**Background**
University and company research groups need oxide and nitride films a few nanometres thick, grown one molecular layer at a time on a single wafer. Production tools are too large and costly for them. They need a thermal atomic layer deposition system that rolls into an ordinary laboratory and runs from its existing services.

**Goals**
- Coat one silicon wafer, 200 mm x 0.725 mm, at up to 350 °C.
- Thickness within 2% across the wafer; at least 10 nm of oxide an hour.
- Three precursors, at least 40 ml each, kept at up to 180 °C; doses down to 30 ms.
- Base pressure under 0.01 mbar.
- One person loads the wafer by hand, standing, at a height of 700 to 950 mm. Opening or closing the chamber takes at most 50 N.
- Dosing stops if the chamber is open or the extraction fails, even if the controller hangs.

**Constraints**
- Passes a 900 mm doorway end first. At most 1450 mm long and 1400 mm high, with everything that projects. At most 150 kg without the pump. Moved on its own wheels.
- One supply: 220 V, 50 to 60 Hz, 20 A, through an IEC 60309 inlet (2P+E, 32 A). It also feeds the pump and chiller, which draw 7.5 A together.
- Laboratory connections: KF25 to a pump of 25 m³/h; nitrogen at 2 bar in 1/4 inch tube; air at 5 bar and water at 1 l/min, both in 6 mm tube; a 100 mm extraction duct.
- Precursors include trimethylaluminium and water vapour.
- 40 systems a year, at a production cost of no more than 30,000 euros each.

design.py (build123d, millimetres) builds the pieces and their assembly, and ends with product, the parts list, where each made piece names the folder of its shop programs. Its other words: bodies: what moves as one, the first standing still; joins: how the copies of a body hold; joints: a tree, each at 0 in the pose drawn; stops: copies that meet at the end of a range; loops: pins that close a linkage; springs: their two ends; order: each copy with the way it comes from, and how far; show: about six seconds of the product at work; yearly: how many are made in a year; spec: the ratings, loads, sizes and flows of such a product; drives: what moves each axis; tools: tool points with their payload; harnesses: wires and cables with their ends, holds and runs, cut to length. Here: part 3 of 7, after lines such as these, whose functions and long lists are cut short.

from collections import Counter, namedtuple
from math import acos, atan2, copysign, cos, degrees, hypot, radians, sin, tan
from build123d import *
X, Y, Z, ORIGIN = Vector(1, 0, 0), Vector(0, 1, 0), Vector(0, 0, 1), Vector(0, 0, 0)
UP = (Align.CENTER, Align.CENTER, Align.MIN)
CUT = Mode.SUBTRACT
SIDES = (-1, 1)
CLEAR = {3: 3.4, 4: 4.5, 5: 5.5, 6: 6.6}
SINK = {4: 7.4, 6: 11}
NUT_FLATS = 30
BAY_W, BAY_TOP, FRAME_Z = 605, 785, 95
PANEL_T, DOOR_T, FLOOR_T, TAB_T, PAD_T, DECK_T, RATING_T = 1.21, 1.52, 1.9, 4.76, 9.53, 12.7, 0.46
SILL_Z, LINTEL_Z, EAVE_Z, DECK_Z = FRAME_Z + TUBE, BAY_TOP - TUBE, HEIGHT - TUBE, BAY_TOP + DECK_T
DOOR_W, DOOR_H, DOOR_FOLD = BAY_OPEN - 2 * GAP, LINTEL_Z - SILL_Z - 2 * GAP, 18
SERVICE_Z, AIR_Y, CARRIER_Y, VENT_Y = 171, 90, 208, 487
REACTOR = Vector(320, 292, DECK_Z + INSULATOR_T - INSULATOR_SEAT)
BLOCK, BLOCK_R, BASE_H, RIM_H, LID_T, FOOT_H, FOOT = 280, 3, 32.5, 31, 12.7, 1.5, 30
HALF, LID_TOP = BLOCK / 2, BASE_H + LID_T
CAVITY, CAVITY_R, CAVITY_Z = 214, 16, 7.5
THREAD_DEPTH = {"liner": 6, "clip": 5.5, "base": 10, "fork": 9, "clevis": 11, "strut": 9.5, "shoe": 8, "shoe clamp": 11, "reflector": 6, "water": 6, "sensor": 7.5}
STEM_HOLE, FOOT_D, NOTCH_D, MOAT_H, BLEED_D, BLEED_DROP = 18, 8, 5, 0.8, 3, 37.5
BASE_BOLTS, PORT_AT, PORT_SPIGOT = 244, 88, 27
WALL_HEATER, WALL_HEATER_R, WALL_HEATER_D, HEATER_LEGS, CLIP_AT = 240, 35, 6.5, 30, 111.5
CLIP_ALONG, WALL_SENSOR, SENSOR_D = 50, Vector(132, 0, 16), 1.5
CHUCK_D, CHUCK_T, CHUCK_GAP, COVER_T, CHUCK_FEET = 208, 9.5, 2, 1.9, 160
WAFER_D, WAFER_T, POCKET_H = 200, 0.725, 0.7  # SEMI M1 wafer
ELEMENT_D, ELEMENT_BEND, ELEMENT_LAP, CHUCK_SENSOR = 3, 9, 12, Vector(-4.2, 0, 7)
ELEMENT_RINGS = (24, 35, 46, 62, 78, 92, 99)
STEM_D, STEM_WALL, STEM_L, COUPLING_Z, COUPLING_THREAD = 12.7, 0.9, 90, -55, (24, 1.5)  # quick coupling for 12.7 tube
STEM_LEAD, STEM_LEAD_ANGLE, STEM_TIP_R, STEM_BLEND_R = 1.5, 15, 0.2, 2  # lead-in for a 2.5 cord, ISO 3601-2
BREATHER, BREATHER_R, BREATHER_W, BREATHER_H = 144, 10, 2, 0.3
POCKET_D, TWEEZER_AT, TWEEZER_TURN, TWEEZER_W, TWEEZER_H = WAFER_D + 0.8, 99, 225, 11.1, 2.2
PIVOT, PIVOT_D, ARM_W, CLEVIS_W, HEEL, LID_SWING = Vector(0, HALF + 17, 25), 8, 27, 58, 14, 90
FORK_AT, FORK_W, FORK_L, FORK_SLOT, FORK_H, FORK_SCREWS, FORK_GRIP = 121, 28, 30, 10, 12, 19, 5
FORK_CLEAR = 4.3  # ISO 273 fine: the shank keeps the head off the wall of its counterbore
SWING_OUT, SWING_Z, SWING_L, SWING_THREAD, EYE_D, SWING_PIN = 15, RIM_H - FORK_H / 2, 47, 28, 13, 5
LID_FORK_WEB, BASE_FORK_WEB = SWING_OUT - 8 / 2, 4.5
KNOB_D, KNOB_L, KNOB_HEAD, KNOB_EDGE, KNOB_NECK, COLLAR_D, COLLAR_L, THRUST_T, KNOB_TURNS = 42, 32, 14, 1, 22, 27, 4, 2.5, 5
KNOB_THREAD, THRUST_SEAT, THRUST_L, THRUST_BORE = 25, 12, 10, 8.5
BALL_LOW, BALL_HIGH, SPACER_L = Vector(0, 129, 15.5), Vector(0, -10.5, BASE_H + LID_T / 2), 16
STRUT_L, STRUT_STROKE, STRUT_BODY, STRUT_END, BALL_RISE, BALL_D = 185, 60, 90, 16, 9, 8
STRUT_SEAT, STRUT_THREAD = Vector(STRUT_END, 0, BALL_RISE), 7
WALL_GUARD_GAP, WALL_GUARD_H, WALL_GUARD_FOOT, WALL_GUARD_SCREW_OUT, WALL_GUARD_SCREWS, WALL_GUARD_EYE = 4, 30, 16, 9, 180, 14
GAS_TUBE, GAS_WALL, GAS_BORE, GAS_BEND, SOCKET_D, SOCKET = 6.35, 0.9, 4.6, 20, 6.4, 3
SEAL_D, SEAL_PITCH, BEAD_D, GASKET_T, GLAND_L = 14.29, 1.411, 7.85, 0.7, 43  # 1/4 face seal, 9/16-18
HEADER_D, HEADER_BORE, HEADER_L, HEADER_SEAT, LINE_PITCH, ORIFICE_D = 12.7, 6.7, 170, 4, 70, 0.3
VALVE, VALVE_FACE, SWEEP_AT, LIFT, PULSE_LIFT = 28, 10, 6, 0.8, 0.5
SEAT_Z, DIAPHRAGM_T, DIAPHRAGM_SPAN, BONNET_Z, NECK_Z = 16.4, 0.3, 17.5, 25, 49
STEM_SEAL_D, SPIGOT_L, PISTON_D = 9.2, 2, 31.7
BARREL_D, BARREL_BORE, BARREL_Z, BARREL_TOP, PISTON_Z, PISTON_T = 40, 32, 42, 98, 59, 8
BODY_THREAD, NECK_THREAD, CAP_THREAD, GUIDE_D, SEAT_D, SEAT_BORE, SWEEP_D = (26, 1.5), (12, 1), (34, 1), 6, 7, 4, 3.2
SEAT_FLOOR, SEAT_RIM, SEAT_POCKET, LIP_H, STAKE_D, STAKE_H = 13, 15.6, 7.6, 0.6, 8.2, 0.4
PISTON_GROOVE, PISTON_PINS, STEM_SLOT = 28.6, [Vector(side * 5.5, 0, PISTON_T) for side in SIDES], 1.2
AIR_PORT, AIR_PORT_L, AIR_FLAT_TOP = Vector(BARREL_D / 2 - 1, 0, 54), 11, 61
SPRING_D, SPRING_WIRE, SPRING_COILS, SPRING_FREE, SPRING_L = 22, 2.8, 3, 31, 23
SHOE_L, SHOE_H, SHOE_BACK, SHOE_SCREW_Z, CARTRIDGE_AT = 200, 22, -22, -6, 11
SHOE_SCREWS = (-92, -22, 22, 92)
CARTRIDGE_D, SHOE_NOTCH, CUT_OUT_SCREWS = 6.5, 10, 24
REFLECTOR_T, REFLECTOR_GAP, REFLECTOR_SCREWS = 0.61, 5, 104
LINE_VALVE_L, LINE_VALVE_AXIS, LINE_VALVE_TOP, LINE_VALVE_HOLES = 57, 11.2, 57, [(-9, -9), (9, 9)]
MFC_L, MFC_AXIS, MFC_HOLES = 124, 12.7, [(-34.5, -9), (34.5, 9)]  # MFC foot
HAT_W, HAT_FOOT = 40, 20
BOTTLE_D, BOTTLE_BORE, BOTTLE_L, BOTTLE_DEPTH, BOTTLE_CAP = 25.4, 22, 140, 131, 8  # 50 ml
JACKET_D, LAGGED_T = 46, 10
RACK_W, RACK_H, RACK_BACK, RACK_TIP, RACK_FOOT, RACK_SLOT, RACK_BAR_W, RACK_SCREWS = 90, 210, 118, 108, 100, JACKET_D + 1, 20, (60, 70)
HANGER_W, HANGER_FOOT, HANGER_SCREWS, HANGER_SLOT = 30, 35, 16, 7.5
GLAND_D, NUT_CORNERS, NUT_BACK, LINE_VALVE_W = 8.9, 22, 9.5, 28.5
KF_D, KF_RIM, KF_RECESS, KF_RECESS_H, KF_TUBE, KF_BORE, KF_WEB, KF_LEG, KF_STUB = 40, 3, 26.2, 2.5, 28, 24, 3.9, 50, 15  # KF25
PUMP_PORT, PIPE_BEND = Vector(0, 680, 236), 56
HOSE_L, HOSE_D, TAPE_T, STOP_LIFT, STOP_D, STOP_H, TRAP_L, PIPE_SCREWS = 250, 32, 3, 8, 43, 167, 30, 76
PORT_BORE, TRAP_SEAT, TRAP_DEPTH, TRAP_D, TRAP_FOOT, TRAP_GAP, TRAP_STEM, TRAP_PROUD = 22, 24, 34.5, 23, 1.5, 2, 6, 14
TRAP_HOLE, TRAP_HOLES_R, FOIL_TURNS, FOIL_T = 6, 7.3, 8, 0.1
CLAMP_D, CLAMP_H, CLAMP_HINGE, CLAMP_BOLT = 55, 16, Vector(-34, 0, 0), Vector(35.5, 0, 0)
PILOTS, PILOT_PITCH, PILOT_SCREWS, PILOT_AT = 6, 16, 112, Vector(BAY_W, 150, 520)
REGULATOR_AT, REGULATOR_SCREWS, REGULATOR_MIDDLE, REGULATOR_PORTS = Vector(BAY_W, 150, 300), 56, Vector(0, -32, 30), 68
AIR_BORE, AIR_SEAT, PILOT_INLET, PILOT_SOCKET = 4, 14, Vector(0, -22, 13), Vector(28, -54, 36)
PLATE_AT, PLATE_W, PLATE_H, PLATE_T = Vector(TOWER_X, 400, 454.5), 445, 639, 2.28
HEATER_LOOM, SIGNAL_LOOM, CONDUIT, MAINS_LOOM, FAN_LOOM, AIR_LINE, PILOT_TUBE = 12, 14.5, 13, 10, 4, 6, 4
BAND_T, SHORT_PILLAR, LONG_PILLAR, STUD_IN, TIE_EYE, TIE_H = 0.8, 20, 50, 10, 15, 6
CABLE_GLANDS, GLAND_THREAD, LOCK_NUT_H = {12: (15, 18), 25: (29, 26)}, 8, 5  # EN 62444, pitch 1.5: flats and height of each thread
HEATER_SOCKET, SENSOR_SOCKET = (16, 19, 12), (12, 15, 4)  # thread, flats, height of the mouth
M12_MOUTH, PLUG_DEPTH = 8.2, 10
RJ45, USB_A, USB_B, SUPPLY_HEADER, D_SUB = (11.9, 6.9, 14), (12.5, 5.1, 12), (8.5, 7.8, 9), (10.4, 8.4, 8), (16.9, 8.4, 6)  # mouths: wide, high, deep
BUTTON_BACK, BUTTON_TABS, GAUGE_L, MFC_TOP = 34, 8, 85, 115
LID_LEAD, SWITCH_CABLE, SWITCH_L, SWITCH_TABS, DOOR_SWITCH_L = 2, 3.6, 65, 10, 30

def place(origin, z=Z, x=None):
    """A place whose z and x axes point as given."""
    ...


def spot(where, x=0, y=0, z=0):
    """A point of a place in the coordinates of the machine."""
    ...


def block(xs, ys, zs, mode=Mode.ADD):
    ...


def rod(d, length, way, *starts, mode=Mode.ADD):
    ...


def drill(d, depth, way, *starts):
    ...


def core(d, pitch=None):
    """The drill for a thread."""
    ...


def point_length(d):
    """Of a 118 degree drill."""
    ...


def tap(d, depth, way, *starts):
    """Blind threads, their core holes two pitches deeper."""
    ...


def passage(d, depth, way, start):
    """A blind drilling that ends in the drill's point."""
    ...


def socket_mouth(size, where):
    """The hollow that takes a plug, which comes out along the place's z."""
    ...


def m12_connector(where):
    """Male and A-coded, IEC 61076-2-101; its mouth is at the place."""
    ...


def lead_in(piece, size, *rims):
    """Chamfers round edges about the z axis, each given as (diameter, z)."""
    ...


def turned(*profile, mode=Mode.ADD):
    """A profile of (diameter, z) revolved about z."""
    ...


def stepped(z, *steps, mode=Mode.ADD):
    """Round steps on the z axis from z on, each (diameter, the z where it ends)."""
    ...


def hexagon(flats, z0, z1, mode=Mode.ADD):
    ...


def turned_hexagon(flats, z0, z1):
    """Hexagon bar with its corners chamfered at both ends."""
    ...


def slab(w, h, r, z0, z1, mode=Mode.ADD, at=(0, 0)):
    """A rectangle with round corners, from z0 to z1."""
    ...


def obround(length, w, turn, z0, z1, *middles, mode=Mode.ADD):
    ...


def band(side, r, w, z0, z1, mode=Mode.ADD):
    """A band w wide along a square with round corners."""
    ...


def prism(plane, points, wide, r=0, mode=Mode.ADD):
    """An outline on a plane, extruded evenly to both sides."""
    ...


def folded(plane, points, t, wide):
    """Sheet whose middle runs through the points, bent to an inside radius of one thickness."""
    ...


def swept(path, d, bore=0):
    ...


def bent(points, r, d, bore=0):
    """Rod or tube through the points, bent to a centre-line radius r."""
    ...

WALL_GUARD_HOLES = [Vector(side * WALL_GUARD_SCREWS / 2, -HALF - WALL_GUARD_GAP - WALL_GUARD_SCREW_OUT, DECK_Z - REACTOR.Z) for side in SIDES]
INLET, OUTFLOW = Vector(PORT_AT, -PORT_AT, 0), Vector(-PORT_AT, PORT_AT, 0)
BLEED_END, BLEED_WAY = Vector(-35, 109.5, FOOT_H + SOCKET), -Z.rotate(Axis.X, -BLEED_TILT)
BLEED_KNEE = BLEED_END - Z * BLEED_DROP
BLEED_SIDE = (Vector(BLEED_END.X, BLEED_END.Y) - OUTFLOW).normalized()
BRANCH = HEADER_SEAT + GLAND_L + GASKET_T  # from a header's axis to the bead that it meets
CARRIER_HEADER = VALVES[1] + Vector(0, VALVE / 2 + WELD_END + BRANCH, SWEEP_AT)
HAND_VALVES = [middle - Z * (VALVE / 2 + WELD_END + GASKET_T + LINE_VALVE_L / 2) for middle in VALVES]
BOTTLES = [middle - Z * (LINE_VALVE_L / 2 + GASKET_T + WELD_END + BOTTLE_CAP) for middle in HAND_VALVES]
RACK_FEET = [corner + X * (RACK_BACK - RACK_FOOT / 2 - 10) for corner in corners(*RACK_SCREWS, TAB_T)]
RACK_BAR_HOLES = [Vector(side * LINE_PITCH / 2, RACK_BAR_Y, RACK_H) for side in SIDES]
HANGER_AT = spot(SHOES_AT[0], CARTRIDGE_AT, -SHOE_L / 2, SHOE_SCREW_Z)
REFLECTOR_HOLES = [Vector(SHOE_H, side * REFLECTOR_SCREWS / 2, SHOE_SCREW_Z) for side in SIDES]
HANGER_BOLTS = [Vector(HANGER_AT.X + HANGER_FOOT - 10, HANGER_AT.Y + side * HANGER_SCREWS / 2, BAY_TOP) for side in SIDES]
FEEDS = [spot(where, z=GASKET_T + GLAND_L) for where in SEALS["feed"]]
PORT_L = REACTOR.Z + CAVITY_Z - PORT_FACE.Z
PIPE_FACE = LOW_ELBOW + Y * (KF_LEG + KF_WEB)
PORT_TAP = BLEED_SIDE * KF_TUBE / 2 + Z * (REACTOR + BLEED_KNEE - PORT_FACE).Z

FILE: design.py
def fork(h, slot_from):
    """Its back is y = 0; two screws pass along its prongs."""
    prism(Plane.YZ, [(0, -h / 2), (0, h / 2), (1 - FORK_L, h / 2), (-FORK_L, h / 2 - 1), (-FORK_L, -h / 2)], FORK_W)
    obround(2 * FORK_L, FORK_SLOT, 90, -h, h, (0, -slot_from - FORK_L), mode=CUT)
    drill(FORK_CLEAR, FORK_L, -Y, *[(side * FORK_SCREWS / 2, 0) for side in SIDES])
    drill(SINK[4], FORK_L, -Y, *[(side * FORK_SCREWS / 2, -FORK_GRIP) for side in SIDES])


def make_lid_fork():
    with BuildPart() as lug:
        fork(LID_T, LID_FORK_WEB)  # the slot's end stops the bolt upright
    return lug.part


def make_base_fork():
    with BuildPart() as lug:
        fork(FORK_H, BASE_FORK_WEB)
        drill(SWING_PIN, FORK_W, X, (-FORK_W / 2, -SWING_OUT))
    return lug.part


def make_swing_bolt():
    with BuildPart() as bolt:
        Sphere(EYE_D / 2)
        rod(8, SWING_L, Z)
        lead_in(bolt, 0.8, (8, SWING_L))
        Box(FORK_SLOT - 0.4, 2 * EYE_D, 3 * SWING_L, mode=Mode.INTERSECT)
        drill(SWING_PIN + 0.1, FORK_SLOT, X, -X * FORK_SLOT / 2)
    return bolt.part


def make_knob():
    under = KNOB_L - KNOB_HEAD
    with BuildPart() as knob:
        stepped(0, (COLLAR_D, COLLAR_L), (KNOB_NECK, under), (KNOB_D, KNOB_L))
        lead_in(knob, KNOB_EDGE, (COLLAR_D, 0), (COLLAR_D, COLLAR_L), (KNOB_D, under), (KNOB_D, KNOB_L))
        drill(THRUST_SEAT, THRUST_L + 0.3, Z)
        lead_in(knob, 0.5, (THRUST_SEAT, 0))
        tap(8, KNOB_THREAD, Z)
    return knob.part


def make_thrust_ring():
    """Its flange bears on the lid's fork; its sleeve is pressed into the knob."""
    sleeve = THRUST_SEAT + 0.04
    with BuildPart() as ring:
        stepped(-THRUST_T, (KNOB_NECK, 0), (sleeve, THRUST_L))
        Hole(THRUST_BORE / 2)
        lead_in(ring, 0.4, (sleeve, THRUST_L), (KNOB_NECK, 0))
    return ring.part


def wall_guard():
    """Keeps hands off the reactor's hot wall: a strip on the deck, in front of the wall toward -y."""
    t, face, foot = PANEL_T, -HALF - WALL_GUARD_GAP, DECK_Z - REACTOR.Z
    folded(Plane.YZ, [(face - WALL_GUARD_FOOT, foot + t / 2), (face - t / 2, foot + t / 2), (face - t / 2, foot + WALL_GUARD_H)], t, BLOCK)
    drill(CLEAR[4], t, Z, *WALL_GUARD_HOLES)


def make_front_guard():
    with BuildPart() as guard:
        wall_guard()
        for side in SIDES:  # its ends pass under the forks
            block((side * (FORK_AT - FORK_W / 2 - 2), side * BLOCK), (-BLOCK, 0), (SWING_Z - FORK_H / 2 - 2, BLOCK), CUT)
    return guard.part


def make_rear_guard():
    with BuildPart() as guard:
        wall_guard()
        block((-CLEVIS_W / 2 - 2, CLEVIS_W / 2 + 2), (-BLOCK, 0), (2.5, BLOCK), CUT)  # room for the hinge
    return guard.part


def side_guard(side):
    """It slides on over the gas spring's lower post."""
    with BuildPart() as guard:
        wall_guard()
        drill(WALL_GUARD_EYE, BLOCK, -Y, (side * BALL_LOW.Y, 0, BALL_LOW.Z))
    return guard.part


def make_right_guard():
    return side_guard(1)


def make_left_guard():
    return side_guard(-1)


def make_strut_spacer():
    with BuildPart() as spacer:
        stepped(-SPACER_L - 8, (6, -SPACER_L - 1.6), (4.6, -SPACER_L))
        hexagon(10, -SPACER_L, 0)
        lead_in(spacer, 0.7, (6, -SPACER_L - 8))
        tap(6, THREAD_DEPTH["strut"], -Z)
    return spacer.part


def make_ball_stud():
    with BuildPart() as stud:
        stepped(-8, (6, 0), (4.3, BALL_RISE))
        hexagon(8, 0, 3)
        with Locations(Z * BALL_RISE):
            Sphere(BALL_D / 2)
    return stud.part


def make_ball_socket():
    with BuildPart() as socket:
        with Locations(Z * BALL_RISE):
            Sphere(7)
        block((-7, 7), (-7, 7), (0, BALL_RISE - 3), CUT)
        rod(9, STRUT_END - 4.5, -X, STRUT_SEAT)
        with Locations(Z * BALL_RISE):
            Sphere(BALL_D / 2 + 0.1, mode=CUT)
        drill(5, STRUT_THREAD + 1.5, -X, STRUT_SEAT)
    return socket.part


def make_strut_tube():
    mouth = STRUT_SEAT + X * STRUT_BODY
    with BuildPart() as tube:
        rod(15, STRUT_BODY, -X, mouth)
        fillet(tube.edges().filter_by(GeomType.CIRCLE), 1.5)
        with Locations(place(mouth - X * 18, X)):
            Torus(8.1, 1.2, mode=CUT)  # rolled groove that holds the rod's guide
        drill(6.2, STRUT_BODY - 6, -X, mouth)
        rod(5, STRUT_THREAD, -X, STRUT_SEAT)
    return tube.part


def make_strut_rod():
    with BuildPart() as piston:
        rod(6, STRUT_L - 2 * STRUT_END - STRUT_STROKE - 8, X, STRUT_SEAT)
        rod(5, STRUT_THREAD, -X, STRUT_SEAT)
    return piston.part


# ================================================================ Chuck and heaters
def spiral():
    """Rings about the middle; from each a straight and a bend lead out to the next."""
    bend = ELEMENT_BEND
    with BuildLine() as path:
        CenterArc((bend, 0), bend, 180, 180)
        for inner, outer in zip((2 * bend, *ELEMENT_RINGS), ELEMENT_RINGS):
            turn = degrees(acos((inner - bend) / (outer - bend)))
            straight = (outer - bend) * sin(radians(turn))
            Line((inner, 0), (inner, straight))
            CenterArc((inner - bend, straight), bend, 0, turn)
            CenterArc(ORIGIN, outer, turn, 180 - turn)
            CenterArc(ORIGIN, outer, 180, 180 + ELEMENT_LAP * (outer == ELEMENT_RINGS[-1]))
    return path.wire()


def make_chuck_plate():
    path, groove = spiral(), ELEMENT_D + 0.2
    with BuildPart() as chuck:
        Cylinder(CHUCK_D / 2, CHUCK_T, align=UP)
        drill(POCKET_D, POCKET_H, -Z, Z * CHUCK_T)  # wafer pocket 200
        band(BREATHER, BREATHER_R, BREATHER_W, CHUCK_T - POCKET_H - BREATHER_H, CHUCK_T, CUT)  # lets the gas under the wafer out to the notch
        obround(2 * TWEEZER_W, TWEEZER_W, TWEEZER_TURN, CHUCK_T - TWEEZER_H, CHUCK_T, spot(Rot(0, 0, TWEEZER_TURN), TWEEZER_AT + TWEEZER_W / 2), mode=CUT)  # notch for tweezers
        with BuildSketch():
            trace(path, groove)
            with Locations(path @ 0, path @ 1):
                Circle(groove / 2 + 0.4)
        extrude(amount=ELEMENT_D, dir=Z, mode=CUT)
        drill(SENSOR_D + 0.1, CHUCK_SENSOR.Z, -Z, CHUCK_SENSOR)
    return chuck.part


def make_wafer():
    with BuildPart() as wafer:
        Cylinder(WAFER_D / 2, WAFER_T, align=UP)
        prism(Plane.XY, [(0, 1 - WAFER_D / 2), (-2, -1 - WAFER_D / 2), (2, -1 - WAFER_D / 2)], 2, mode=CUT)  # notch
    return wafer.part


def make_chuck_element():
    with BuildPart() as element:
        swept(spiral(), ELEMENT_D)
        stepped(-STEM_L - 30, (6, -STEM_L - 8), (ELEMENT_D + 0.6, ELEMENT_D / 2 - 0.1))  # cold end; its sleeve is potted and its leads are joined after brazing
    return element.part


def make_chuck_cover():
    with BuildPart() as cover:
        Cylinder(CHUCK_D / 2, COVER_T, align=UP)
        Hole(STEM_D / 2 + 0.05)
    return cover.part


def make_chuck_stem():
    """The coupling's O-ring slides on over the cone at its lower end."""
    bore, tip = STEM_D - 2 * STEM_WALL, STEM_D - 2 * STEM_LEAD * tan(radians(STEM_LEAD_ANGLE))
    with BuildPart() as stem:
        turned((bore, 0), (tip, 0), (STEM_D, STEM_LEAD), (STEM_D, STEM_L), (bore, STEM_L))
        for level, r in ((1, STEM_BLEND_R), (0, STEM_TIP_R)):
            fillet(stem.edges().filter_by(GeomType.CIRCLE).group_by(Axis.Z)[level].sort_by(SortBy.RADIUS)[-1], r)
    return stem.part


def make_chuck_foot():
    return make_sleeve(FOOT_D - 0.1, 3, 2 * CHUCK_GAP)


def make_stem_port():
    d, bore = COUPLING_THREAD[0], STEM_D + 0.3
    with BuildPart() as port:
        stepped(COUPLING_Z, (d, COUPLING_Z + 12), (21, FOOT_H), (STEM_HOLE - 0.05, CAVITY_Z))
        turned((0, COUPLING_Z), (17.3, COUPLING_Z), (16.5, COUPLING_Z + 1.2), (16.5, COUPLING_Z + 7), (bore, COUPLING_Z + 7), (bore, CAVITY_Z), (0, CAVITY_Z), mode=CUT)
        lead_in(port, 1, (d, COUPLING_Z), (d, COUPLING_Z + 12))
    return port.part


def make_stem_follower():
    with BuildPart() as follower:
        stepped(-2, (21, 0), (16.4, 3.7))
        Hole(STEM_D / 2 + 0.15)
        lead_in(follower, 0.3, (16.4, 3.7))
    return follower.part


def cap_nut(d, bore, mouth, floor, back):
    """Its thread ends in a relief."""
    relief = floor + (2.5 if mouth > floor else -2.5)
    with BuildPart() as nut:
        turned_hexagon(NUT_FLATS, *sorted((mouth, back)))
        stepped(mouth, (d, relief), (d + 0.4, floor), (bore, back), mode=CUT)
    return nut.part


def make_stem_nut():
    return cap_nut(COUPLING_THREAD[0], STEM_D + 0.8, 10, -2, -5)


def make_wall_heater():
    a, b = WALL_HEATER / 2, HEATER_LEGS / 2
    with BuildPart() as heater:
        bent([(b, a), (a, a), (a, -a), (-a, -a), (-a, a), (-b, a)], WALL_HEATER_R, WALL_HEATER_D)
        for side in SIDES:
            bent([(side * b, a, 0), (side * 5, a, 0), (side * 5, a, -50)], 9, WALL_HEATER_D)
    return heater.part


def make_heater_clip():
    with BuildPart() as clip:
        slab(18, 12, 2, 0, DOOR_T, at=(3, 0))
        Hole(CLEAR[4] / 2)
    return clip.part


def make_thermometer():
    """Its tip is z = 0."""
    with BuildPart() as probe:
        stepped(-150, (4, -130), (SENSOR_D, 0))
    return probe.part


def make_short_thermometer():
    with BuildPart() as probe:
        stepped(-60, (4, -40), (SENSOR_D, 0))
    return probe.part


# ================================================================ Gas delivery
def bead(z, way):
    """The sealing bead of a face seal, its tip at z and its body toward way."""
    return [(GAS_BORE, z + way * 0.4), (BEAD_D - 1.4, z + way * 0.4), (BEAD_D - 0.4, z), (BEAD_D + 0.4, z), (BEAD_D + 1.4, z + way * 0.4)]


def male_nose(length):
    """1/4 male face seal, its bead on z = 0."""
    with BuildPart() as nose:
        turned(*bead(0, -1), (12.2, -0.4), (12.2, -4.8), (SEAL_D, -4.8), (SEAL_D, -length), (GAS_BORE, -length))
    return nose.part


def make_male_end():
    with BuildPart() as end:
        hexagon(15.9, -22, -15.7)
        stepped(-GLAND_L, (GAS_TUBE, -22))
        drill(GAS_BORE, GLAND_L, -Z)
        add(male_nose(15.7))
    return end.part


def make_gland():
    z = GASKET_T
    with BuildPart() as gland:
        turned(*bead(z, 1), (11.4, z + 0.4), (11.4, z + 2.8), (12.65, z + 2.8), (12.65, z + 4.8), (GLAND_D, z + 4.8), (GLAND_D, z + 24), (GAS_TUBE, z + 24),
               (GAS_TUBE, z + GLAND_L), (GAS_BORE, z + GLAND_L))
    return gland.part


def make_seal_nut():
    mouth = GASKET_T - 12.7
    with BuildPart() as nut:
        hexagon(19.05, mouth, mouth + 20.6)
        stepped(mouth, (SEAL_D, GASKET_T + 4.8), (9.1, mouth + 20.6), mode=CUT)
    return nut.part


def make_seal_gasket(bore=5.6):
    return make_sleeve(11.9, bore, GASKET_T)


HEADER_BRANCHES = [(ORIGIN, Z), *[(X * k * LINE_PITCH, -Z) for k in (-1, 0, 1)]]


def make_header():
    """Along x: three branches toward -z and one toward +z. Each gland stands square on the flat floor of its socket."""
    with BuildPart() as header:
        rod(HEADER_D, HEADER_L, X, -X * HEADER_L / 2)
        drill(HEADER_BORE, HEADER_L, X, -X * HEADER_L / 2)
        for root, way in HEADER_BRANCHES:
            drill(GAS_BORE, HEADER_D, way, root)
            drill(SOCKET_D, HEADER_D, way, root + way * HEADER_SEAT)
    return header.part


def make_header_plug():
    with BuildPart() as plug:
        stepped(-10, (HEADER_BORE - 0.1, 0), (HEADER_D, 3))  # its spigot fills the dead end
        lead_in(plug, 0.5, (HEADER_BORE - 0.1, -10))
    return plug.part


def make_header_reducer():
    with BuildPart() as reducer:
        stepped(-3, (HEADER_BORE - 0.1, 0), (HEADER_D, 2 * SOCKET))
        stepped(-3, (GAS_BORE, SOCKET), (SOCKET_D, 2 * SOCKET), mode=CUT)
        lead_in(reducer, 0.5, (HEADER_BORE - 0.1, -3))
    return reducer.part


def make_header_wrap():
    """Lagged heating tape round the outlet header and its branches, from the valve block to the reactor. It needs 30 W at 200 C."""
    nut = BRANCH - NUT_BACK
    with BuildPart() as wrap:
        for t, ends, mode in ((LAGGED_T, LAGGED_T, Mode.ADD), (0, 3, CUT)):
            rod(HEADER_D + 2 * t, HEADER_L + 2 * ends, X, -X * (HEADER_L / 2 + ends), mode=mode)
            for root, way in HEADER_BRANCHES:
                rod(GLAND_D + 2 * t, nut, way, root, mode=mode)
                rod(NUT_CORNERS + 2 * t, (46 if way == Z else 32) + t, way, root + way * (nut - t), mode=mode)
    return wrap.part


def carrier_path():
    end = CARRIER_HEADER + Y * HEADER_SEAT - FEEDS[0]
    behind = end.Y + 2.5 * GAS_BEND
    return [ORIGIN, (end.X, 0, 0), (end.X, behind, 0), (end.X, behind, end.Z), end]


def make_carrier_tube():
    with BuildPart() as tube:
        bent(carrier_path(), GAS_BEND, GAS_TUBE, GAS_TUBE - 2 * GAS_WALL)
    return tube.part


def vent_path():
    end = CARRIER_HEADER - X * (HEADER_L / 2 + SOCKET) - FEEDS[1]
    riser = end.X - 2 * GAS_BEND
    return [ORIGIN, (riser, 0, 0), (riser, 0, end.Z), (riser, end.Y, end.Z), end]


def make_vent_tube():
    with BuildPart() as tube:
        bent(vent_path(), GAS_BEND, GAS_TUBE, GAS_TUBE - 2 * GAS_WALL)
    return tube.part


VALVE_PORTS = {  # mouth, way in, bore, depth
    "inlet": (-X * VALVE / 2, X, GAS_BORE, VALVE / 2 + 1),
    "outlet": (X * VALVE / 2, -X, GAS_BORE, VALVE / 2 - SWEEP_AT + 0.5),
    "sweep": (Vector(SWEEP_AT, 0, -VALVE / 2), Z, SWEEP_D, VALVE / 2 + 16),
}


def make_valve_body(staked=True):
    """Vapour comes from -x to the seat; carrier gas comes from -z and sweeps the outlet toward +x."""
    half, d = VALVE / 2, BODY_THREAD[0]
    with BuildPart() as body:
        block((-half, half), (-half, half), (-half, VALVE_FACE))
        stepped(VALVE_FACE, (d - 2.5, 13), (d, 23))
        stepped(0, (SEAT_BORE, SEAT_FLOOR), (SEAT_POCKET, SEAT_RIM), (DIAPHRAGM_SPAN, SEAT_Z), (20, 23), mode=CUT)
        if staked:  # a ring punch drives the pocket's rim over the seat's shoulder
            turned((SEAT_POCKET, SEAT_RIM - LIP_H), (SEAT_POCKET, SEAT_RIM), (SEAT_D, SEAT_RIM))
            turned((STAKE_D, SEAT_RIM - STAKE_H), *[(STAKE_D + side * STAKE_H, SEAT_RIM) for side in SIDES], mode=CUT)
        lead_in(body, 1, (d, 23))
        lead_in(body, 0.4, (20, 23))
        for mouth, way, bore, depth in VALVE_PORTS.values():
            passage(bore, depth, way, mouth)
            drill(SOCKET_D, SOCKET, way, mouth)
    return body.part


def make_valve_seat():
    """PFA creeps at 200 C: the pocket walls it in, and the staked rim keeps it there."""
    play = 0.04
    with BuildPart() as seat:
        turned((SEAT_BORE, SEAT_FLOOR), (SEAT_POCKET - 0.4, SEAT_FLOOR), (SEAT_POCKET - play, SEAT_FLOOR + 0.3), (SEAT_POCKET - play, SEAT_RIM - LIP_H + play),
               (SEAT_D, SEAT_RIM), (SEAT_D, SEAT_Z), (SEAT_BORE, SEAT_Z))
    return seat.part


def make_diaphragm():
    """Free, it is domed by the valve's lift. The stem presses it flat on the seat, and it springs clear when the stem rises."""
    with BuildPart() as diaphragm:
        stepped(SEAT_Z, (19.9, SEAT_Z + DIAPHRAGM_T))
    return diaphragm.part


def make_bonnet():
    """Clamps the diaphragm's rim; its long neck keeps the heat from the actuator, and its spigot centres the barrel."""
    rim, spigot, top = SEAT_Z + DIAPHRAGM_T, STEM_SEAL_D - 0.04, NECK_Z + SPIGOT_L
    with BuildPart() as bonnet:
        stepped(rim, (19.95, BONNET_Z), (NECK_THREAD[0], 30), (9.5, BARREL_Z - 1), (NECK_THREAD[0], NECK_Z), (spigot, top))
        stepped(rim, (DIAPHRAGM_SPAN, rim + 1.5), (GUIDE_D, top), mode=CUT)
        lead_in(bonnet, 0.5, (NECK_THREAD[0], NECK_Z))
        lead_in(bonnet, 0.3, (19.95, rim), (GUIDE_D, rim + 1.5), (spigot, top))
    return bonnet.part


def make_bonnet_nut():
    return cap_nut(BODY_THREAD[0], NECK_THREAD[0] + 0.5, 14, BONNET_Z, BONNET_Z + 4)


def make_valve_stem():
    with BuildPart() as stem:
        stepped(SEAT_Z + DIAPHRAGM_T, (GUIDE_D - 0.05, PISTON_Z), (3, PISTON_Z + 1.5), (4, PISTON_Z + PISTON_T - 0.5))
        lead_in(stem, 0.4, (GUIDE_D - 0.05, PISTON_Z), (4, PISTON_Z + PISTON_T - 0.5))
        lead_in(stem, 0.2, (GUIDE_D - 0.05, SEAT_Z + DIAPHRAGM_T))
        with Locations(Z * (PISTON_Z + PISTON_T - 0.5)):
            Box(GUIDE_D, STEM_SLOT, 2 * STEM_SLOT, mode=CUT)  # a driver holds it while the piston goes on
    return stem.part


def make_valve_barrel():
    neck, cap, mouth = NECK_THREAD[0], CAP_THREAD[0], BARREL_TOP - 11
    with BuildPart() as barrel:
        stepped(BARREL_Z, (BARREL_D, BARREL_TOP))
        stepped(BARREL_Z, (neck, NECK_Z - 1.5), (neck + 0.3, NECK_Z), (STEM_SEAL_D, NECK_Z + SPIGOT_L + 2.7), (GUIDE_D + 0.2, AIR_PORT.Z + 1), (20, PISTON_Z - 1),
                (BARREL_BORE, mouth), (cap + 0.3, mouth + 2), (cap, BARREL_TOP), mode=CUT)
        turned((0, mouth), (core(*CAP_THREAD), mouth), (BARREL_BORE, mouth - 1.5), (0, mouth - 1.5), mode=CUT)  # leads the piston's ring in
        lead_in(barrel, 0.5, (BARREL_D, BARREL_Z), (BARREL_D, BARREL_TOP))
        block((AIR_PORT.X, BARREL_D), (-10, 10), (BARREL_Z, AIR_FLAT_TOP), CUT)
        drill(5, 5, -X, AIR_PORT)
        passage(core(5), AIR_PORT_L, -X, AIR_PORT)  # air goes under the piston
    return barrel.part


def make_valve_piston():
    with BuildPart() as piston:
        stepped(-SPIGOT_L, (10, 0), (PISTON_D, PISTON_T / 2 - 1.35), (PISTON_GROOVE, PISTON_T / 2 + 1.35), (PISTON_D, PISTON_T))
        drill(GUIDE_D, SPIGOT_L, -Z)  # centres it on the ground stem, so that only its ring touches the barrel
        Hole(4 / 2)
        lead_in(piston, 0.4, (PISTON_D, 0), (PISTON_D, PISTON_T))
        for pin in PISTON_PINS:
            passage(3, 3, -Z, pin)  # for a pin spanner
    return piston.part


def make_valve_spring():
    """200 N on the seat."""
    return make_sleeve(SPRING_D, SPRING_D - 2 * SPRING_WIRE, SPRING_L)

CAP_VENT, *CAP_PINS = (spot(Rot(0, 0, turn), 13, 0, BARREL_TOP + 4) for turn in (0, 90, 270))


def make_valve_cap():
    crown, d = PISTON_Z + PISTON_T, CAP_THREAD[0]
    with BuildPart() as cap:
        stepped(crown + PULSE_LIFT, (15, crown + SPRING_L), (d, BARREL_TOP - 2.5), (d - 1.5, BARREL_TOP), (BARREL_D, CAP_VENT.Z))  # its boss stops the piston
        lead_in(cap, 0.6, (15, crown + PULSE_LIFT), (d, crown + SPRING_L), (BARREL_D, CAP_VENT.Z))
        drill(2, 12, -Z, CAP_VENT)
        for pin in CAP_PINS:
            passage(4, 3, -Z, pin)  # for a pin spanner
    return cap.part


def heater_shoe(screw_d):
    """Half of the block that grips the three valve bodies, in the coordinates of the middle one."""
    block((0.2, SHOE_H), (-SHOE_L / 2, SHOE_L / 2), (SHOE_BACK, VALVE_FACE))
    for y in (-LINE_PITCH, 0, LINE_PITCH):
        block((0, VALVE / 2), (y - VALVE / 2 - 0.3, y + VALVE / 2 + 0.3), (SHOE_BACK, VALVE_FACE), CUT)
        block((0, SHOE_H), (y - SHOE_NOTCH / 2, y + SHOE_NOTCH / 2), (0, VALVE_FACE), CUT)
        drill(SHOE_NOTCH, SHOE_H, X, Y * y)
    drill(CARTRIDGE_D, VALVE_FACE - SHOE_BACK, Z, *[(CARTRIDGE_AT, side * LINE_PITCH / 2, SHOE_BACK) for side in SIDES])
    drill(screw_d, SHOE_H, X, *[(0, y, SHOE_SCREW_Z) for y in SHOE_SCREWS])
    tap(3, THREAD_DEPTH["reflector"], -X, *REFLECTOR_HOLES)


def shoe_end_holes(end, span):
    return [Vector(CARTRIDGE_AT, end * SHOE_L / 2, SHOE_SCREW_Z + side * span / 2) for side in SIDES]


def make_upper_shoe():
    with BuildPart() as shoe:
        heater_shoe(CLEAR[4])
        tap(4, THREAD_DEPTH["shoe"], Y, *shoe_end_holes(-1, HANGER_SCREWS))
        tap(3, THREAD_DEPTH["shoe"], -Y, *shoe_end_holes(1, CUT_OUT_SCREWS))
    return shoe.part


SHOE_SENSOR = Vector(CARTRIDGE_AT, 46, -4)


def make_lower_shoe():
    with BuildPart() as shoe:
        heater_shoe(core(4))
        drill(4, THREAD_DEPTH["shoe clamp"], X, *[(0, y, SHOE_SCREW_Z) for y in SHOE_SCREWS])
        drill(SENSOR_D + 0.1, VALVE_FACE - SHOE_SENSOR.Z, Z, SHOE_SENSOR)
    return shoe.part


def make_reflector():
    """Throws the block's heat back; it slides on from behind, round the three tubes."""
    t, x = REFLECTOR_T, SHOE_H + REFLECTOR_GAP
    with BuildPart() as plate:
        folded(Plane.XZ, [(x + t / 2, VALVE_FACE), (x + t / 2, SHOE_BACK - REFLECTOR_GAP), (x - 10, SHOE_BACK - REFLECTOR_GAP)], t, SHOE_L)
        for y in (-LINE_PITCH, 0, LINE_PITCH):
            block((x, x + t), (y - SHOE_NOTCH / 2, y + SHOE_NOTCH / 2), (0, VALVE_FACE), CUT)
            drill(SHOE_NOTCH, t, X, (x, y))
        drill(CLEAR[3], 2 * REFLECTOR_GAP, X, *REFLECTOR_HOLES)
    return plate.part


def make_cut_out():
    with BuildPart() as switch:
        obround(CUT_OUT_SCREWS + 7, 7, 0, 0, 0.5, ORIGIN)
        stepped(0, (16.2, 4), (15, 12))
        for side in SIDES:
            block((-2.4, 2.4), (side * 4.6, side * 5.4), (12, 20))  # tabs
        with GridLocations(CUT_OUT_SCREWS, 0, 2, 1):
            Hole(CLEAR[3] / 2)
    return switch.part


def make_cartridge():
    with BuildPart() as cartridge:
        stepped(SHOE_BACK + 2, (CARTRIDGE_D - 0.04, VALVE_FACE), (4, VALVE_FACE + 6))
    return cartridge.part


def make_valve_hanger():
    t, top = FLOOR_T, BAY_TOP - HANGER_AT.Z
    with BuildPart() as hanger:
        folded(Plane.XZ, [(t / 2, -9), (t / 2, top - t / 2), (HANGER_FOOT, top - t / 2)], t, HANGER_W)
        with BuildSketch(Plane.YZ), GridLocations(HANGER_SCREWS, 0, 2, 1):  # the slots take up the scatter of the welded manifold
            SlotOverall(HANGER_SLOT, CLEAR[4], 90)
        extrude(amount=t, mode=CUT)
        obround(HANGER_SLOT, CLEAR[4], 0, top - t, top, *[bolt - HANGER_AT - Z * top for bolt in HANGER_BOLTS], mode=CUT)
    return hanger.part


def make_bottle():
    with BuildPart() as bottle:
        stepped(-BOTTLE_L, (BOTTLE_D, 0))
        chamfer(bottle.edges().group_by(Axis.Z)[0], 1)
        turned((0, 0), (BOTTLE_BORE, 0), (BOTTLE_BORE, -BOTTLE_DEPTH), (0, -BOTTLE_DEPTH - point_length(BOTTLE_BORE)), mode=CUT)
    return bottle.part


def make_bottle_cap():
    with BuildPart() as cap:
        turned((0, -2), (BOTTLE_BORE - 0.1, -2), (BOTTLE_BORE - 0.1, 0), (BOTTLE_D, 0), (BOTTLE_D, 3), (11, BOTTLE_CAP), (0, BOTTLE_CAP))
        stepped(-2, (GAS_BORE, BOTTLE_CAP - SOCKET), (SOCKET_D, BOTTLE_CAP), mode=CUT)
        lead_in(cap, 0.5, (BOTTLE_BORE - 0.1, -2))
    return cap.part


def make_bottle_jacket():
    return make_sleeve(JACKET_D, BOTTLE_D - 0.2, BOTTLE_L - 5)


def make_bottle_rack():
    """Stands on the floor and takes a knock off the bottles' welded necks; they stay free to grow downward."""
    t = TAB_T
    back, top = RACK_BACK - t / 2, RACK_H - t / 2
    with BuildPart() as rack:
        folded(Plane.XZ, [(RACK_BACK - RACK_FOOT, t / 2), (back, t / 2), (back, top), (-RACK_TIP, top)], t, RACK_W)
        obround(RACK_W + RACK_SLOT, RACK_SLOT, 90, RACK_H - t, RACK_H, *[(k * LINE_PITCH, -RACK_W / 2) for k in (-1, 0, 1)], mode=CUT)
        drill(CLEAR[4], t, -Z, *RACK_FEET)
        drill(4, t, -Z, *RACK_BAR_HOLES)
    return rack.part


def make_rack_bar():
    with BuildPart() as bar:
        slab(2 * LINE_PITCH + RACK_SLOT + 10, RACK_BAR_W, 3, 0, PLATE_T)
        with GridLocations(LINE_PITCH, 0, 2, 1):
            Hole(CLEAR[4] / 2)
    return bar.part


def line_valve_body():
    """Gas runs along +x through the origin."""
    Box(LINE_VALVE_W, LINE_VALVE_W, 2 * LINE_VALVE_AXIS)
    hexagon(24, LINE_VALVE_AXIS, 21)
    nose = male_nose(LINE_VALVE_L / 2 - 14)
    with Locations(*[place(X * side * LINE_VALVE_L / 2, X * side) for side in SIDES]):
        add(nose)
    stepped(0, (4, 6), (18, 9), (8.05, 30), mode=CUT)
    drill(GAS_BORE, 16, -X, X)
    drill(GAS_BORE, 11, X, X * 4.5)
    drill(3.5, 7, Z, X * 6.8)


def make_hand_valve_body():
    with BuildPart() as body:
        line_valve_body()
    return body.part


def make_source_wrap():
    """Lagged heating tape from a bottle's jacket over its hand valve to the pulse valve, about the hand valve's middle. It needs 20 W at 200 C."""
    nut, cap = LINE_VALVE_L / 2 + NUT_BACK, (BOTTLES[0] - HAND_VALVES[0]).Z
    with BuildPart() as wrap:
        stepped(cap - 4, (BOTTLE_D + 2 * LAGGED_T, cap + BOTTLE_CAP + LAGGED_T), (NUT_CORNERS + 2 * LAGGED_T, nut + 14))
        Box(LINE_VALVE_W + 2 * LAGGED_T, 2 * (LINE_VALVE_AXIS + LAGGED_T), LINE_VALVE_W + 2 * LAGGED_T)
        stepped(cap - 4, (BOTTLE_D, cap + BOTTLE_CAP), (GLAND_D, -nut), (NUT_CORNERS, nut), (GLAND_D, nut + 14), mode=CUT)
        Box(LINE_VALVE_W, 2 * LINE_VALVE_AXIS, LINE_VALVE_W, mode=CUT)
        block((-14, 14), (-LINE_VALVE_AXIS, -LINE_VALVE_W), (-14, 14), CUT)  # room for the bonnet
    return wrap.part


def make_hand_valve_knob():
    with BuildPart() as knob:
        stepped(6, (8, 26), (36, 46))
        chamfer(knob.edges().group_by(Axis.Z)[-1], 2)
        with PolarLocations(21, 6):
            Cylinder(6, 100, mode=CUT)
    return knob.part


def make_line_valve_body():
    with BuildPart() as body:
        stepped(21, (18, 27), (38, LINE_VALVE_TOP))
        line_valve_body()
        stepped(30, (32, 48), (5, LINE_VALVE_TOP), mode=CUT)
        drill(5, 6, Z, *[(*hole, -LINE_VALVE_AXIS) for hole in LINE_VALVE_HOLES])
    return body.part


def make_line_valve_stem():
    with BuildPart() as stem:
        stepped(6, (8, 40), (31.9, 48 - LIFT))
    return stem.part


def make_flow_block():
    nose = male_nose(MFC_L / 2 - 39)
    with BuildPart() as body:
        block((-40, 40), (-14.25, 14.25), (-MFC_AXIS, MFC_AXIS + 4))
        with Locations(*[place(X * side * MFC_L / 2, X * side) for side in SIDES]):
            add(nose)
        drill(GAS_BORE, MFC_L, X, -X * MFC_L / 2)
        drill(4, 6, Z, *[(*hole, -MFC_AXIS) for hole in MFC_HOLES])
    return body.part


def make_flow_case():
    with BuildPart() as case:
        block((-39, 39), (-13.75, 13.75), (MFC_AXIS + 4, 109))
        fillet(case.edges().filter_by(Axis.Y).group_by(Axis.Z)[-1], 4)
        slab(31, 12.5, 2, 109, MFC_TOP)
        socket_mouth(D_SUB, Pos(0, 0, MFC_TOP))
    return case.part


def hat_stand(length, axis, holes, d):
    """About the axis of the unit that it carries."""
    t = DOOR_T
    top, foot = -axis - t / 2, SILL_Z - SERVICE_Z + t / 2
    half = [(HAT_W / 2 - 2, top), (HAT_W / 2 - 2, foot), (HAT_W / 2 + HAT_FOOT, foot)]
    with BuildPart() as stand:
        folded(Plane.YZ, [(-y, z) for y, z in reversed(half)] + half, t, length)
        with Locations(*holes):
            Hole(CLEAR[d] / 2)
        with GridLocations(0, HAT_W + HAT_FOOT, 1, 2):
            Hole(CLEAR[4] / 2)
    return stand.part


def make_valve_stand():
    return hat_stand(36, LINE_VALVE_AXIS, LINE_VALVE_HOLES, 5)


def make_flow_stand():
    return hat_stand(84, MFC_AXIS, MFC_HOLES, 4)


# ================================================================ Exhaust
def kf_end(length, bore=KF_BORE):
    """A KF25 flange with its face on z = 0 and its tube up to length."""
    back = KF_RIM + tan(radians(15)) * (KF_D - KF_TUBE) / 2
    with BuildPart() as end:
        turned((bore, KF_RECESS_H), (KF_RECESS, KF_RECESS_H), (KF_RECESS, 0), (KF_D, 0), (KF_D, KF_RIM), (KF_TUBE, back), (KF_TUBE, length), (bore, length))
    return end.part


def make_outlet_port():
    shoulder = PORT_L - CAVITY_Z + FOOT_H
    with BuildPart() as port:
        add(kf_end(shoulder, PORT_BORE))
        stepped(shoulder, (PORT_SPIGOT - 0.05, PORT_L))
        drill(TRAP_SEAT, TRAP_DEPTH, -Z, Z * PORT_L)  # room round the trap for the weld's shrinkage and for film
        lead_in(port, 0.4, (TRAP_SEAT, PORT_L))
        drill(SOCKET_D, KF_TUBE / 2, -BLEED_SIDE, PORT_TAP)
    return port.part


MOAT_PATH = [BLEED_END, BLEED_KNEE, OUTFLOW + Z * BLEED_KNEE.Z + BLEED_SIDE * PORT_BORE / 2]


def make_moat_tube():
    """Pumps the moat between the lid's rings into the foreline, below the trap."""
    with BuildPart() as tube:
        bent(MOAT_PATH, GAS_BEND, GAS_TUBE, GAS_TUBE - 2 * GAS_WALL)
    return tube.part


TRAP_HOLES = [spot(Rot(0, 0, turn), TRAP_HOLES_R) for turn in range(0, 360, 60)]


def make_trap():
    """The spool of the trap's foil. Its stem stands out of the reactor's floor, to lift it by."""
    top = TRAP_DEPTH + TRAP_PROUD
    with BuildPart() as trap:
        stepped(0, (TRAP_D, TRAP_FOOT), (TRAP_STEM, top))
        lead_in(trap, 0.5, (TRAP_STEM, top))
        drill(TRAP_HOLE, TRAP_FOOT, Z, *TRAP_HOLES)
    return trap.part


def make_trap_foil():
    """500 cm2 on which left-over precursor grows its film."""
    step = (TRAP_D - TRAP_STEM - 2 * FOIL_T) / 2 / FOIL_TURNS
    with BuildPart() as foil:
        with BuildSketch():
            for k in range(FOIL_TURNS + 1):
                Circle(TRAP_D / 2 - k * step)
                Circle(TRAP_D / 2 - k * step - FOIL_T, mode=CUT)
            with PolarLocations((TRAP_D + TRAP_STEM) / 4, 12):
                Rectangle(FOIL_TURNS * step, FOIL_T)
        extrude(amount=TRAP_L)
    return foil.part


def make_vacuum_cross():
    end, leg = kf_end(KF_STUB), KF_LEG - KF_STUB
    with BuildPart() as cross:
        Cylinder(KF_TUBE / 2, 2 * leg)
        rod(KF_TUBE - 1, 2 * leg, -X, X * leg)
        rod(KF_TUBE - 2, leg, -Y)
        Cylinder(KF_BORE / 2, 2 * leg, mode=CUT)
        drill(KF_BORE - 2, 2 * leg, -X, X * leg)
        drill(KF_BORE - 3, leg, -Y)
        with Locations(*[place(way * KF_LEG, -way) for way in (Z, -Z, -X, X, -Y)]):
            add(end)
    return cross.part


def make_elbow():
    end, leg = kf_end(KF_STUB), KF_LEG - KF_STUB
    with BuildPart() as elbow:
        bent([Z * leg, ORIGIN, X * leg], leg - 3, KF_TUBE, KF_BORE)
        with Locations(*[place(way * KF_LEG, -way) for way in (Z, X)]):
            add(end)
    return elbow.part


def make_bellows_hose():
    end, folds = kf_end(25), [((HOSE_D, KF_TUBE)[k % 2 == 0], 25 + 4 * k) for k in range((HOSE_L - 50) // 4 + 1)]
    with BuildPart() as hose:
        turned(*folds, *[(d - 1.5, z) for d, z in reversed(folds)])
        with Locations(Pos(), place(Z * HOSE_L, -Z)):
            add(end)
    return hose.part


def make_hose_wrap():
    return make_sleeve(HOSE_D + 2 * TAPE_T, HOSE_D, HOSE_L - 56)


def make_cross_wrap():
    with BuildPart() as wrap:
        Cylinder(KF_TUBE / 2 + TAPE_T, 64)
        Hole(KF_TUBE / 2)
        drill(KF_TUBE + 1, 2 * KF_LEG, -X, X * KF_LEG)
        drill(KF_TUBE - 1, KF_LEG, -Y)
    return wrap.part


def make_stop_valve_wrap():
    with BuildPart() as wrap:
        for t, mode in ((TAPE_T, Mode.ADD), (0, CUT)):
            stepped(10, (KF_TUBE + 2 * t, 33 - t), (STOP_D + 2 * t, 71), mode=mode)
            rod(KF_TUBE + 2 * t, KF_LEG - 10, X, Z * KF_LEG, mode=mode)
    return wrap.part


def make_elbow_wrap():
    leg = KF_LEG - KF_STUB
    with BuildPart() as wrap:
        bent([Z * (leg + 5), ORIGIN, X * (leg + 5)], leg - 3, KF_TUBE + 2 * TAPE_T, KF_TUBE)
    return wrap.part


def make_vacuum_switch():
    """The lid's interlock: it closes 50 mbar under the room's pressure, when the air holds the lid down with 340 N."""
    with BuildPart() as switch:
        add(kf_end(25, 16))
        stepped(25, (KF_D, SWITCH_L - 7))
        with Locations(*[(side * SWITCH_TABS / 2, 0, SWITCH_L - 7) for side in SIDES]):
            Box(0.8, 6.3, 8, align=UP)  # tabs
    return switch.part


def make_gauge():
    with BuildPart() as gauge:
        add(kf_end(25, 16))
        slab(36, 36, 5, 25, 80)
        stepped(80, (12, GAUGE_L))
        m12_connector(Pos(0, 0, GAUGE_L))
    return gauge.part


def make_relief_valve():
    """Blows off into the extracted bay if the reactor is vented with its lid clamped."""
    with BuildPart() as valve:
        add(kf_end(KF_STUB, 16))
        stepped(KF_STUB, (KF_TUBE, 36))
        chamfer(valve.edges().group_by(Axis.Z)[-1], 1.5)
        for way in (X, -X, Y, -Y):
            drill(5, 6, -way, way * KF_TUBE / 2 + Z * 26)
    return valve.part


def make_stop_valve_body():
    end = kf_end(36)
    with BuildPart() as body:
        with Locations(Pos(), place((KF_LEG, 0, KF_LEG), -X)):
            add(end)
        stepped(33, (STOP_D, 72))
        stepped(30, (KF_BORE, 36), (38, 69), (8.05, 72), mode=CUT)
        drill(KF_BORE, 30, X, Z * KF_LEG)
    return body.part


def make_stop_valve_actuator():
    with BuildPart() as actuator:
        slab(STOP_D, STOP_D, 3, 72, 80)
        stepped(80, (41, STOP_H - 6), (12, STOP_H))
        stepped(72, (8.05, 110), (35, 122 + STOP_LIFT), (2.5, STOP_H - 6), (5, STOP_H), mode=CUT)
    return actuator.part


def make_stop_valve_poppet():  # bellows and spring
    with BuildPart() as poppet:
        stepped(36, (31, 41), (18, 60), (8, 114), (34.9, 122))
    return poppet.part


def make_centring_ring():
    with BuildPart() as ring:
        Cylinder(26 / 2, 8)
        Cylinder(28 / 2, KF_WEB)
        Hole(KF_BORE / 2)
    return ring.part


def make_kf_jaw():
    """One of a clamp's two jaws, toward +y: the hinge knuckle at -x, the bolt's lug at +x."""
    flank = [(d, 4.97 + tan(radians(15)) * (KF_D - d) / 2) for d in (32, KF_D + 2)]
    with BuildPart() as jaw:
        Cylinder(CLAMP_D / 2, CLAMP_H)
        block((20, CLAMP_BOLT.X + 6), (0, 9), (-CLAMP_H / 2, CLAMP_H / 2))
        block((-CLAMP_D, CLAMP_D), (-CLAMP_D, 1), (-CLAMP_H, CLAMP_H), CUT)
        rod(12, CLAMP_H / 2, Z, CLAMP_HINGE)
        block((CLAMP_HINGE.X, -20), (1, 6), (0, CLAMP_H / 2))
        turned(*flank, *[(d, -z) for d, z in reversed(flank)], mode=CUT)
        Hole(32 / 2)
        block((CLAMP_BOLT.X - 2.7, CLAMP_D), (0, 10), (-2.7, 2.7), CUT)
    return jaw.part


def make_kf_clamp_bolt():
    with BuildPart() as bolt:
        rod(5, 38, -Y, CLAMP_BOLT + Y * 13)
        rod(10, 4, Y, CLAMP_BOLT + Y * 9)
        rod(11, 8, -Y, CLAMP_BOLT - Y * 9)
        with Locations(CLAMP_BOLT - Y * 18):
            Box(3, 10, 26)  # wing nut
    return bolt.part


def make_pipe_flange():
    return kf_end(KF_STUB)


def exhaust_path():
    end = PUMP_PORT + X * KF_STUB - PIPE_FACE
    return [(0, KF_STUB, 0), (0, end.Y, 0), end]


def make_exhaust_pipe():
    with BuildPart() as pipe:
        bent(exhaust_path(), PIPE_BEND, KF_TUBE, KF_BORE)
    return pipe.part


def make_pipe_plate():
    with BuildPart() as plate:
        slab(PIPE_SCREWS + 16, PIPE_SCREWS + 16, 6, 0, TAB_T)
        Hole(KF_TUBE / 2 + 0.15)
        with GridLocations(PIPE_SCREWS, PIPE_SCREWS, 2, 2):
            Hole(4 / 2)
    return plate.part


# ================================================================ Air and electrics
PILOT_XS = [(k - (PILOTS - 1) / 2) * PILOT_PITCH for k in range(PILOTS)]


def make_air_fitting():
    with BuildPart() as fitting:
        stepped(-4, (5, 0), (9.8, 14.5), (8, 16.7))
        hexagon(10, 0, 4)
        stepped(-4, (2.5, 2), (4, 17), mode=CUT)
    return fitting.part


def make_pilot_manifold():
    with BuildPart() as manifold:
        slab(PILOT_SCREWS + 12, 44, 2, 0, 4)
        block((-50, 50), (-22, 22), (4, 22))
        for x in PILOT_XS:
            block((x - 7.5, x + 7.5), (-12, 20), (22, 46))
            slab(14, 28, 2, 24, 50, at=(x, -26))  # coil
            rod(5, 1.5, Z, (x, 4, 46))  # manual override
            rod(10, 12, Y, (x, 22, 13))
            drill(4, 12, Y, (x, 22, 13))
        block((-47, 47), (-48, -40), (28, 44))  # joins the six coils to one socket, with a common for each three
        with Locations(place(PILOT_SOCKET, Y, X)):
            Box(31, 12.5, D_SUB[2], align=UP)
        socket_mouth(D_SUB, place(PILOT_SOCKET, -Y, X))
        rod(12, AIR_SEAT, -Y, PILOT_INLET)
        drill(AIR_LINE, AIR_SEAT, -Y, PILOT_INLET)
        rod(11, 16, -Y, *[(side * 2 * PILOT_PITCH, -22, 13) for side in SIDES])  # exhaust silencers
        with GridLocations(PILOT_SCREWS, 0, 2, 1):
            Hole(CLEAR[4] / 2)
    return manifold.part


def make_regulator():
    with BuildPart() as column:  # drain, bowl, spring housing and knob
        turned((0, -98), (7, -98), (7, -88), (22, -86), (32, -76), (34, -28), (37, -28), (37, 25), (27, 25), (27, 46), (30, 46), (29, 66), (26, 68), (0, 68))
        with Locations(Z * 58), PolarLocations(16, 10):
            Cylinder(2.5, 20, mode=CUT)
    port, gauge = REGULATOR_MIDDLE - X * REGULATOR_PORTS / 2, REGULATOR_MIDDLE + Z * 20
    with BuildPart() as regulator:
        slab(REGULATOR_SCREWS + 14, 30, 3, 0, 2)
        block((-20, 20), (-52, -12), (0, gauge.Z))
        with Locations(place(REGULATOR_MIDDLE, Y)):
            add(column.part)
        rod(12, 5, Z, gauge)
        rod(36, 14, Z, gauge + Z * 5)
        drill(32, 1.5, -Z, gauge + Z * 19)
        rod(12, REGULATOR_PORTS, X, port)
        drill(AIR_LINE, REGULATOR_PORTS, X, port)
        with GridLocations(REGULATOR_SCREWS, 0, 2, 1):
            Hole(CLEAR[4] / 2)
    return regulator.part


def make_grommet():
    with BuildPart() as grommet:
        stepped(-PANEL_T - 2, (22, -PANEL_T), (20, 0), (24, 2))
        Hole(16 / 2)
    return grommet.part


def make_cable_gland(thread, bore):
    """Its cap is tight, and its seal is closed to the bore."""
    flats, high = CABLE_GLANDS[thread]
    with BuildPart() as gland:
        turned((0, -GLAND_THREAD), (thread, -GLAND_THREAD), (thread, high - 3), (thread - 4, high), (0, high))
        hexagon(flats, 0, 4)
        hexagon(flats, 7, high - 5)
        stepped(-GLAND_THREAD, (thread - 5, high - 10), (bore, high), mode=CUT)
    return gland.part


def panel_socket(thread, flats, high, mouth):
    with BuildPart() as socket:
        stepped(-GLAND_THREAD - 4, (thread - 3, -GLAND_THREAD), (thread, 0), (flats - 2, high))
        hexagon(flats, 0, 3)
        drill(mouth, PLUG_DEPTH, -Z, Z * high)
        rod(mouth - 4, PLUG_DEPTH - 1, Z, Z * (high - PLUG_DEPTH))  # contact carrier
    return socket.part


def make_heater_socket():
    """M12, S-coded, IEC 61076-2-111."""
    return panel_socket(*HEATER_SOCKET, 12)


def make_sensor_socket():
    return panel_socket(*SENSOR_SOCKET, 9)


def make_tie_mount():
    """The bundle lies along y on the saddle, and its tie goes through the tunnel."""
    with BuildPart() as mount:
        slab(TIE_EYE + 11, 12, 1, 0, 2 * BAND_T, at=((TIE_EYE - 1) / 2, 0))
        block((TIE_EYE - 4, TIE_EYE + 4), (-6, 6), (0, TIE_H))
        block((TIE_EYE - 4, TIE_EYE + 4), (-2.6, 2.6), (TIE_H - 4, TIE_H - 2), CUT)
        Hole(CLEAR[4] / 2)
    return mount.part


def make_door_switch():
    with BuildPart() as switch:
        stepped(-DOOR_SWITCH_L, (12, DOOR_FOLD + TAB_T - DOOR_T - 2))
        hexagon(17, -4, 0)
        m12_connector(place(Z * -DOOR_SWITCH_L, -Z))
    return switch.part
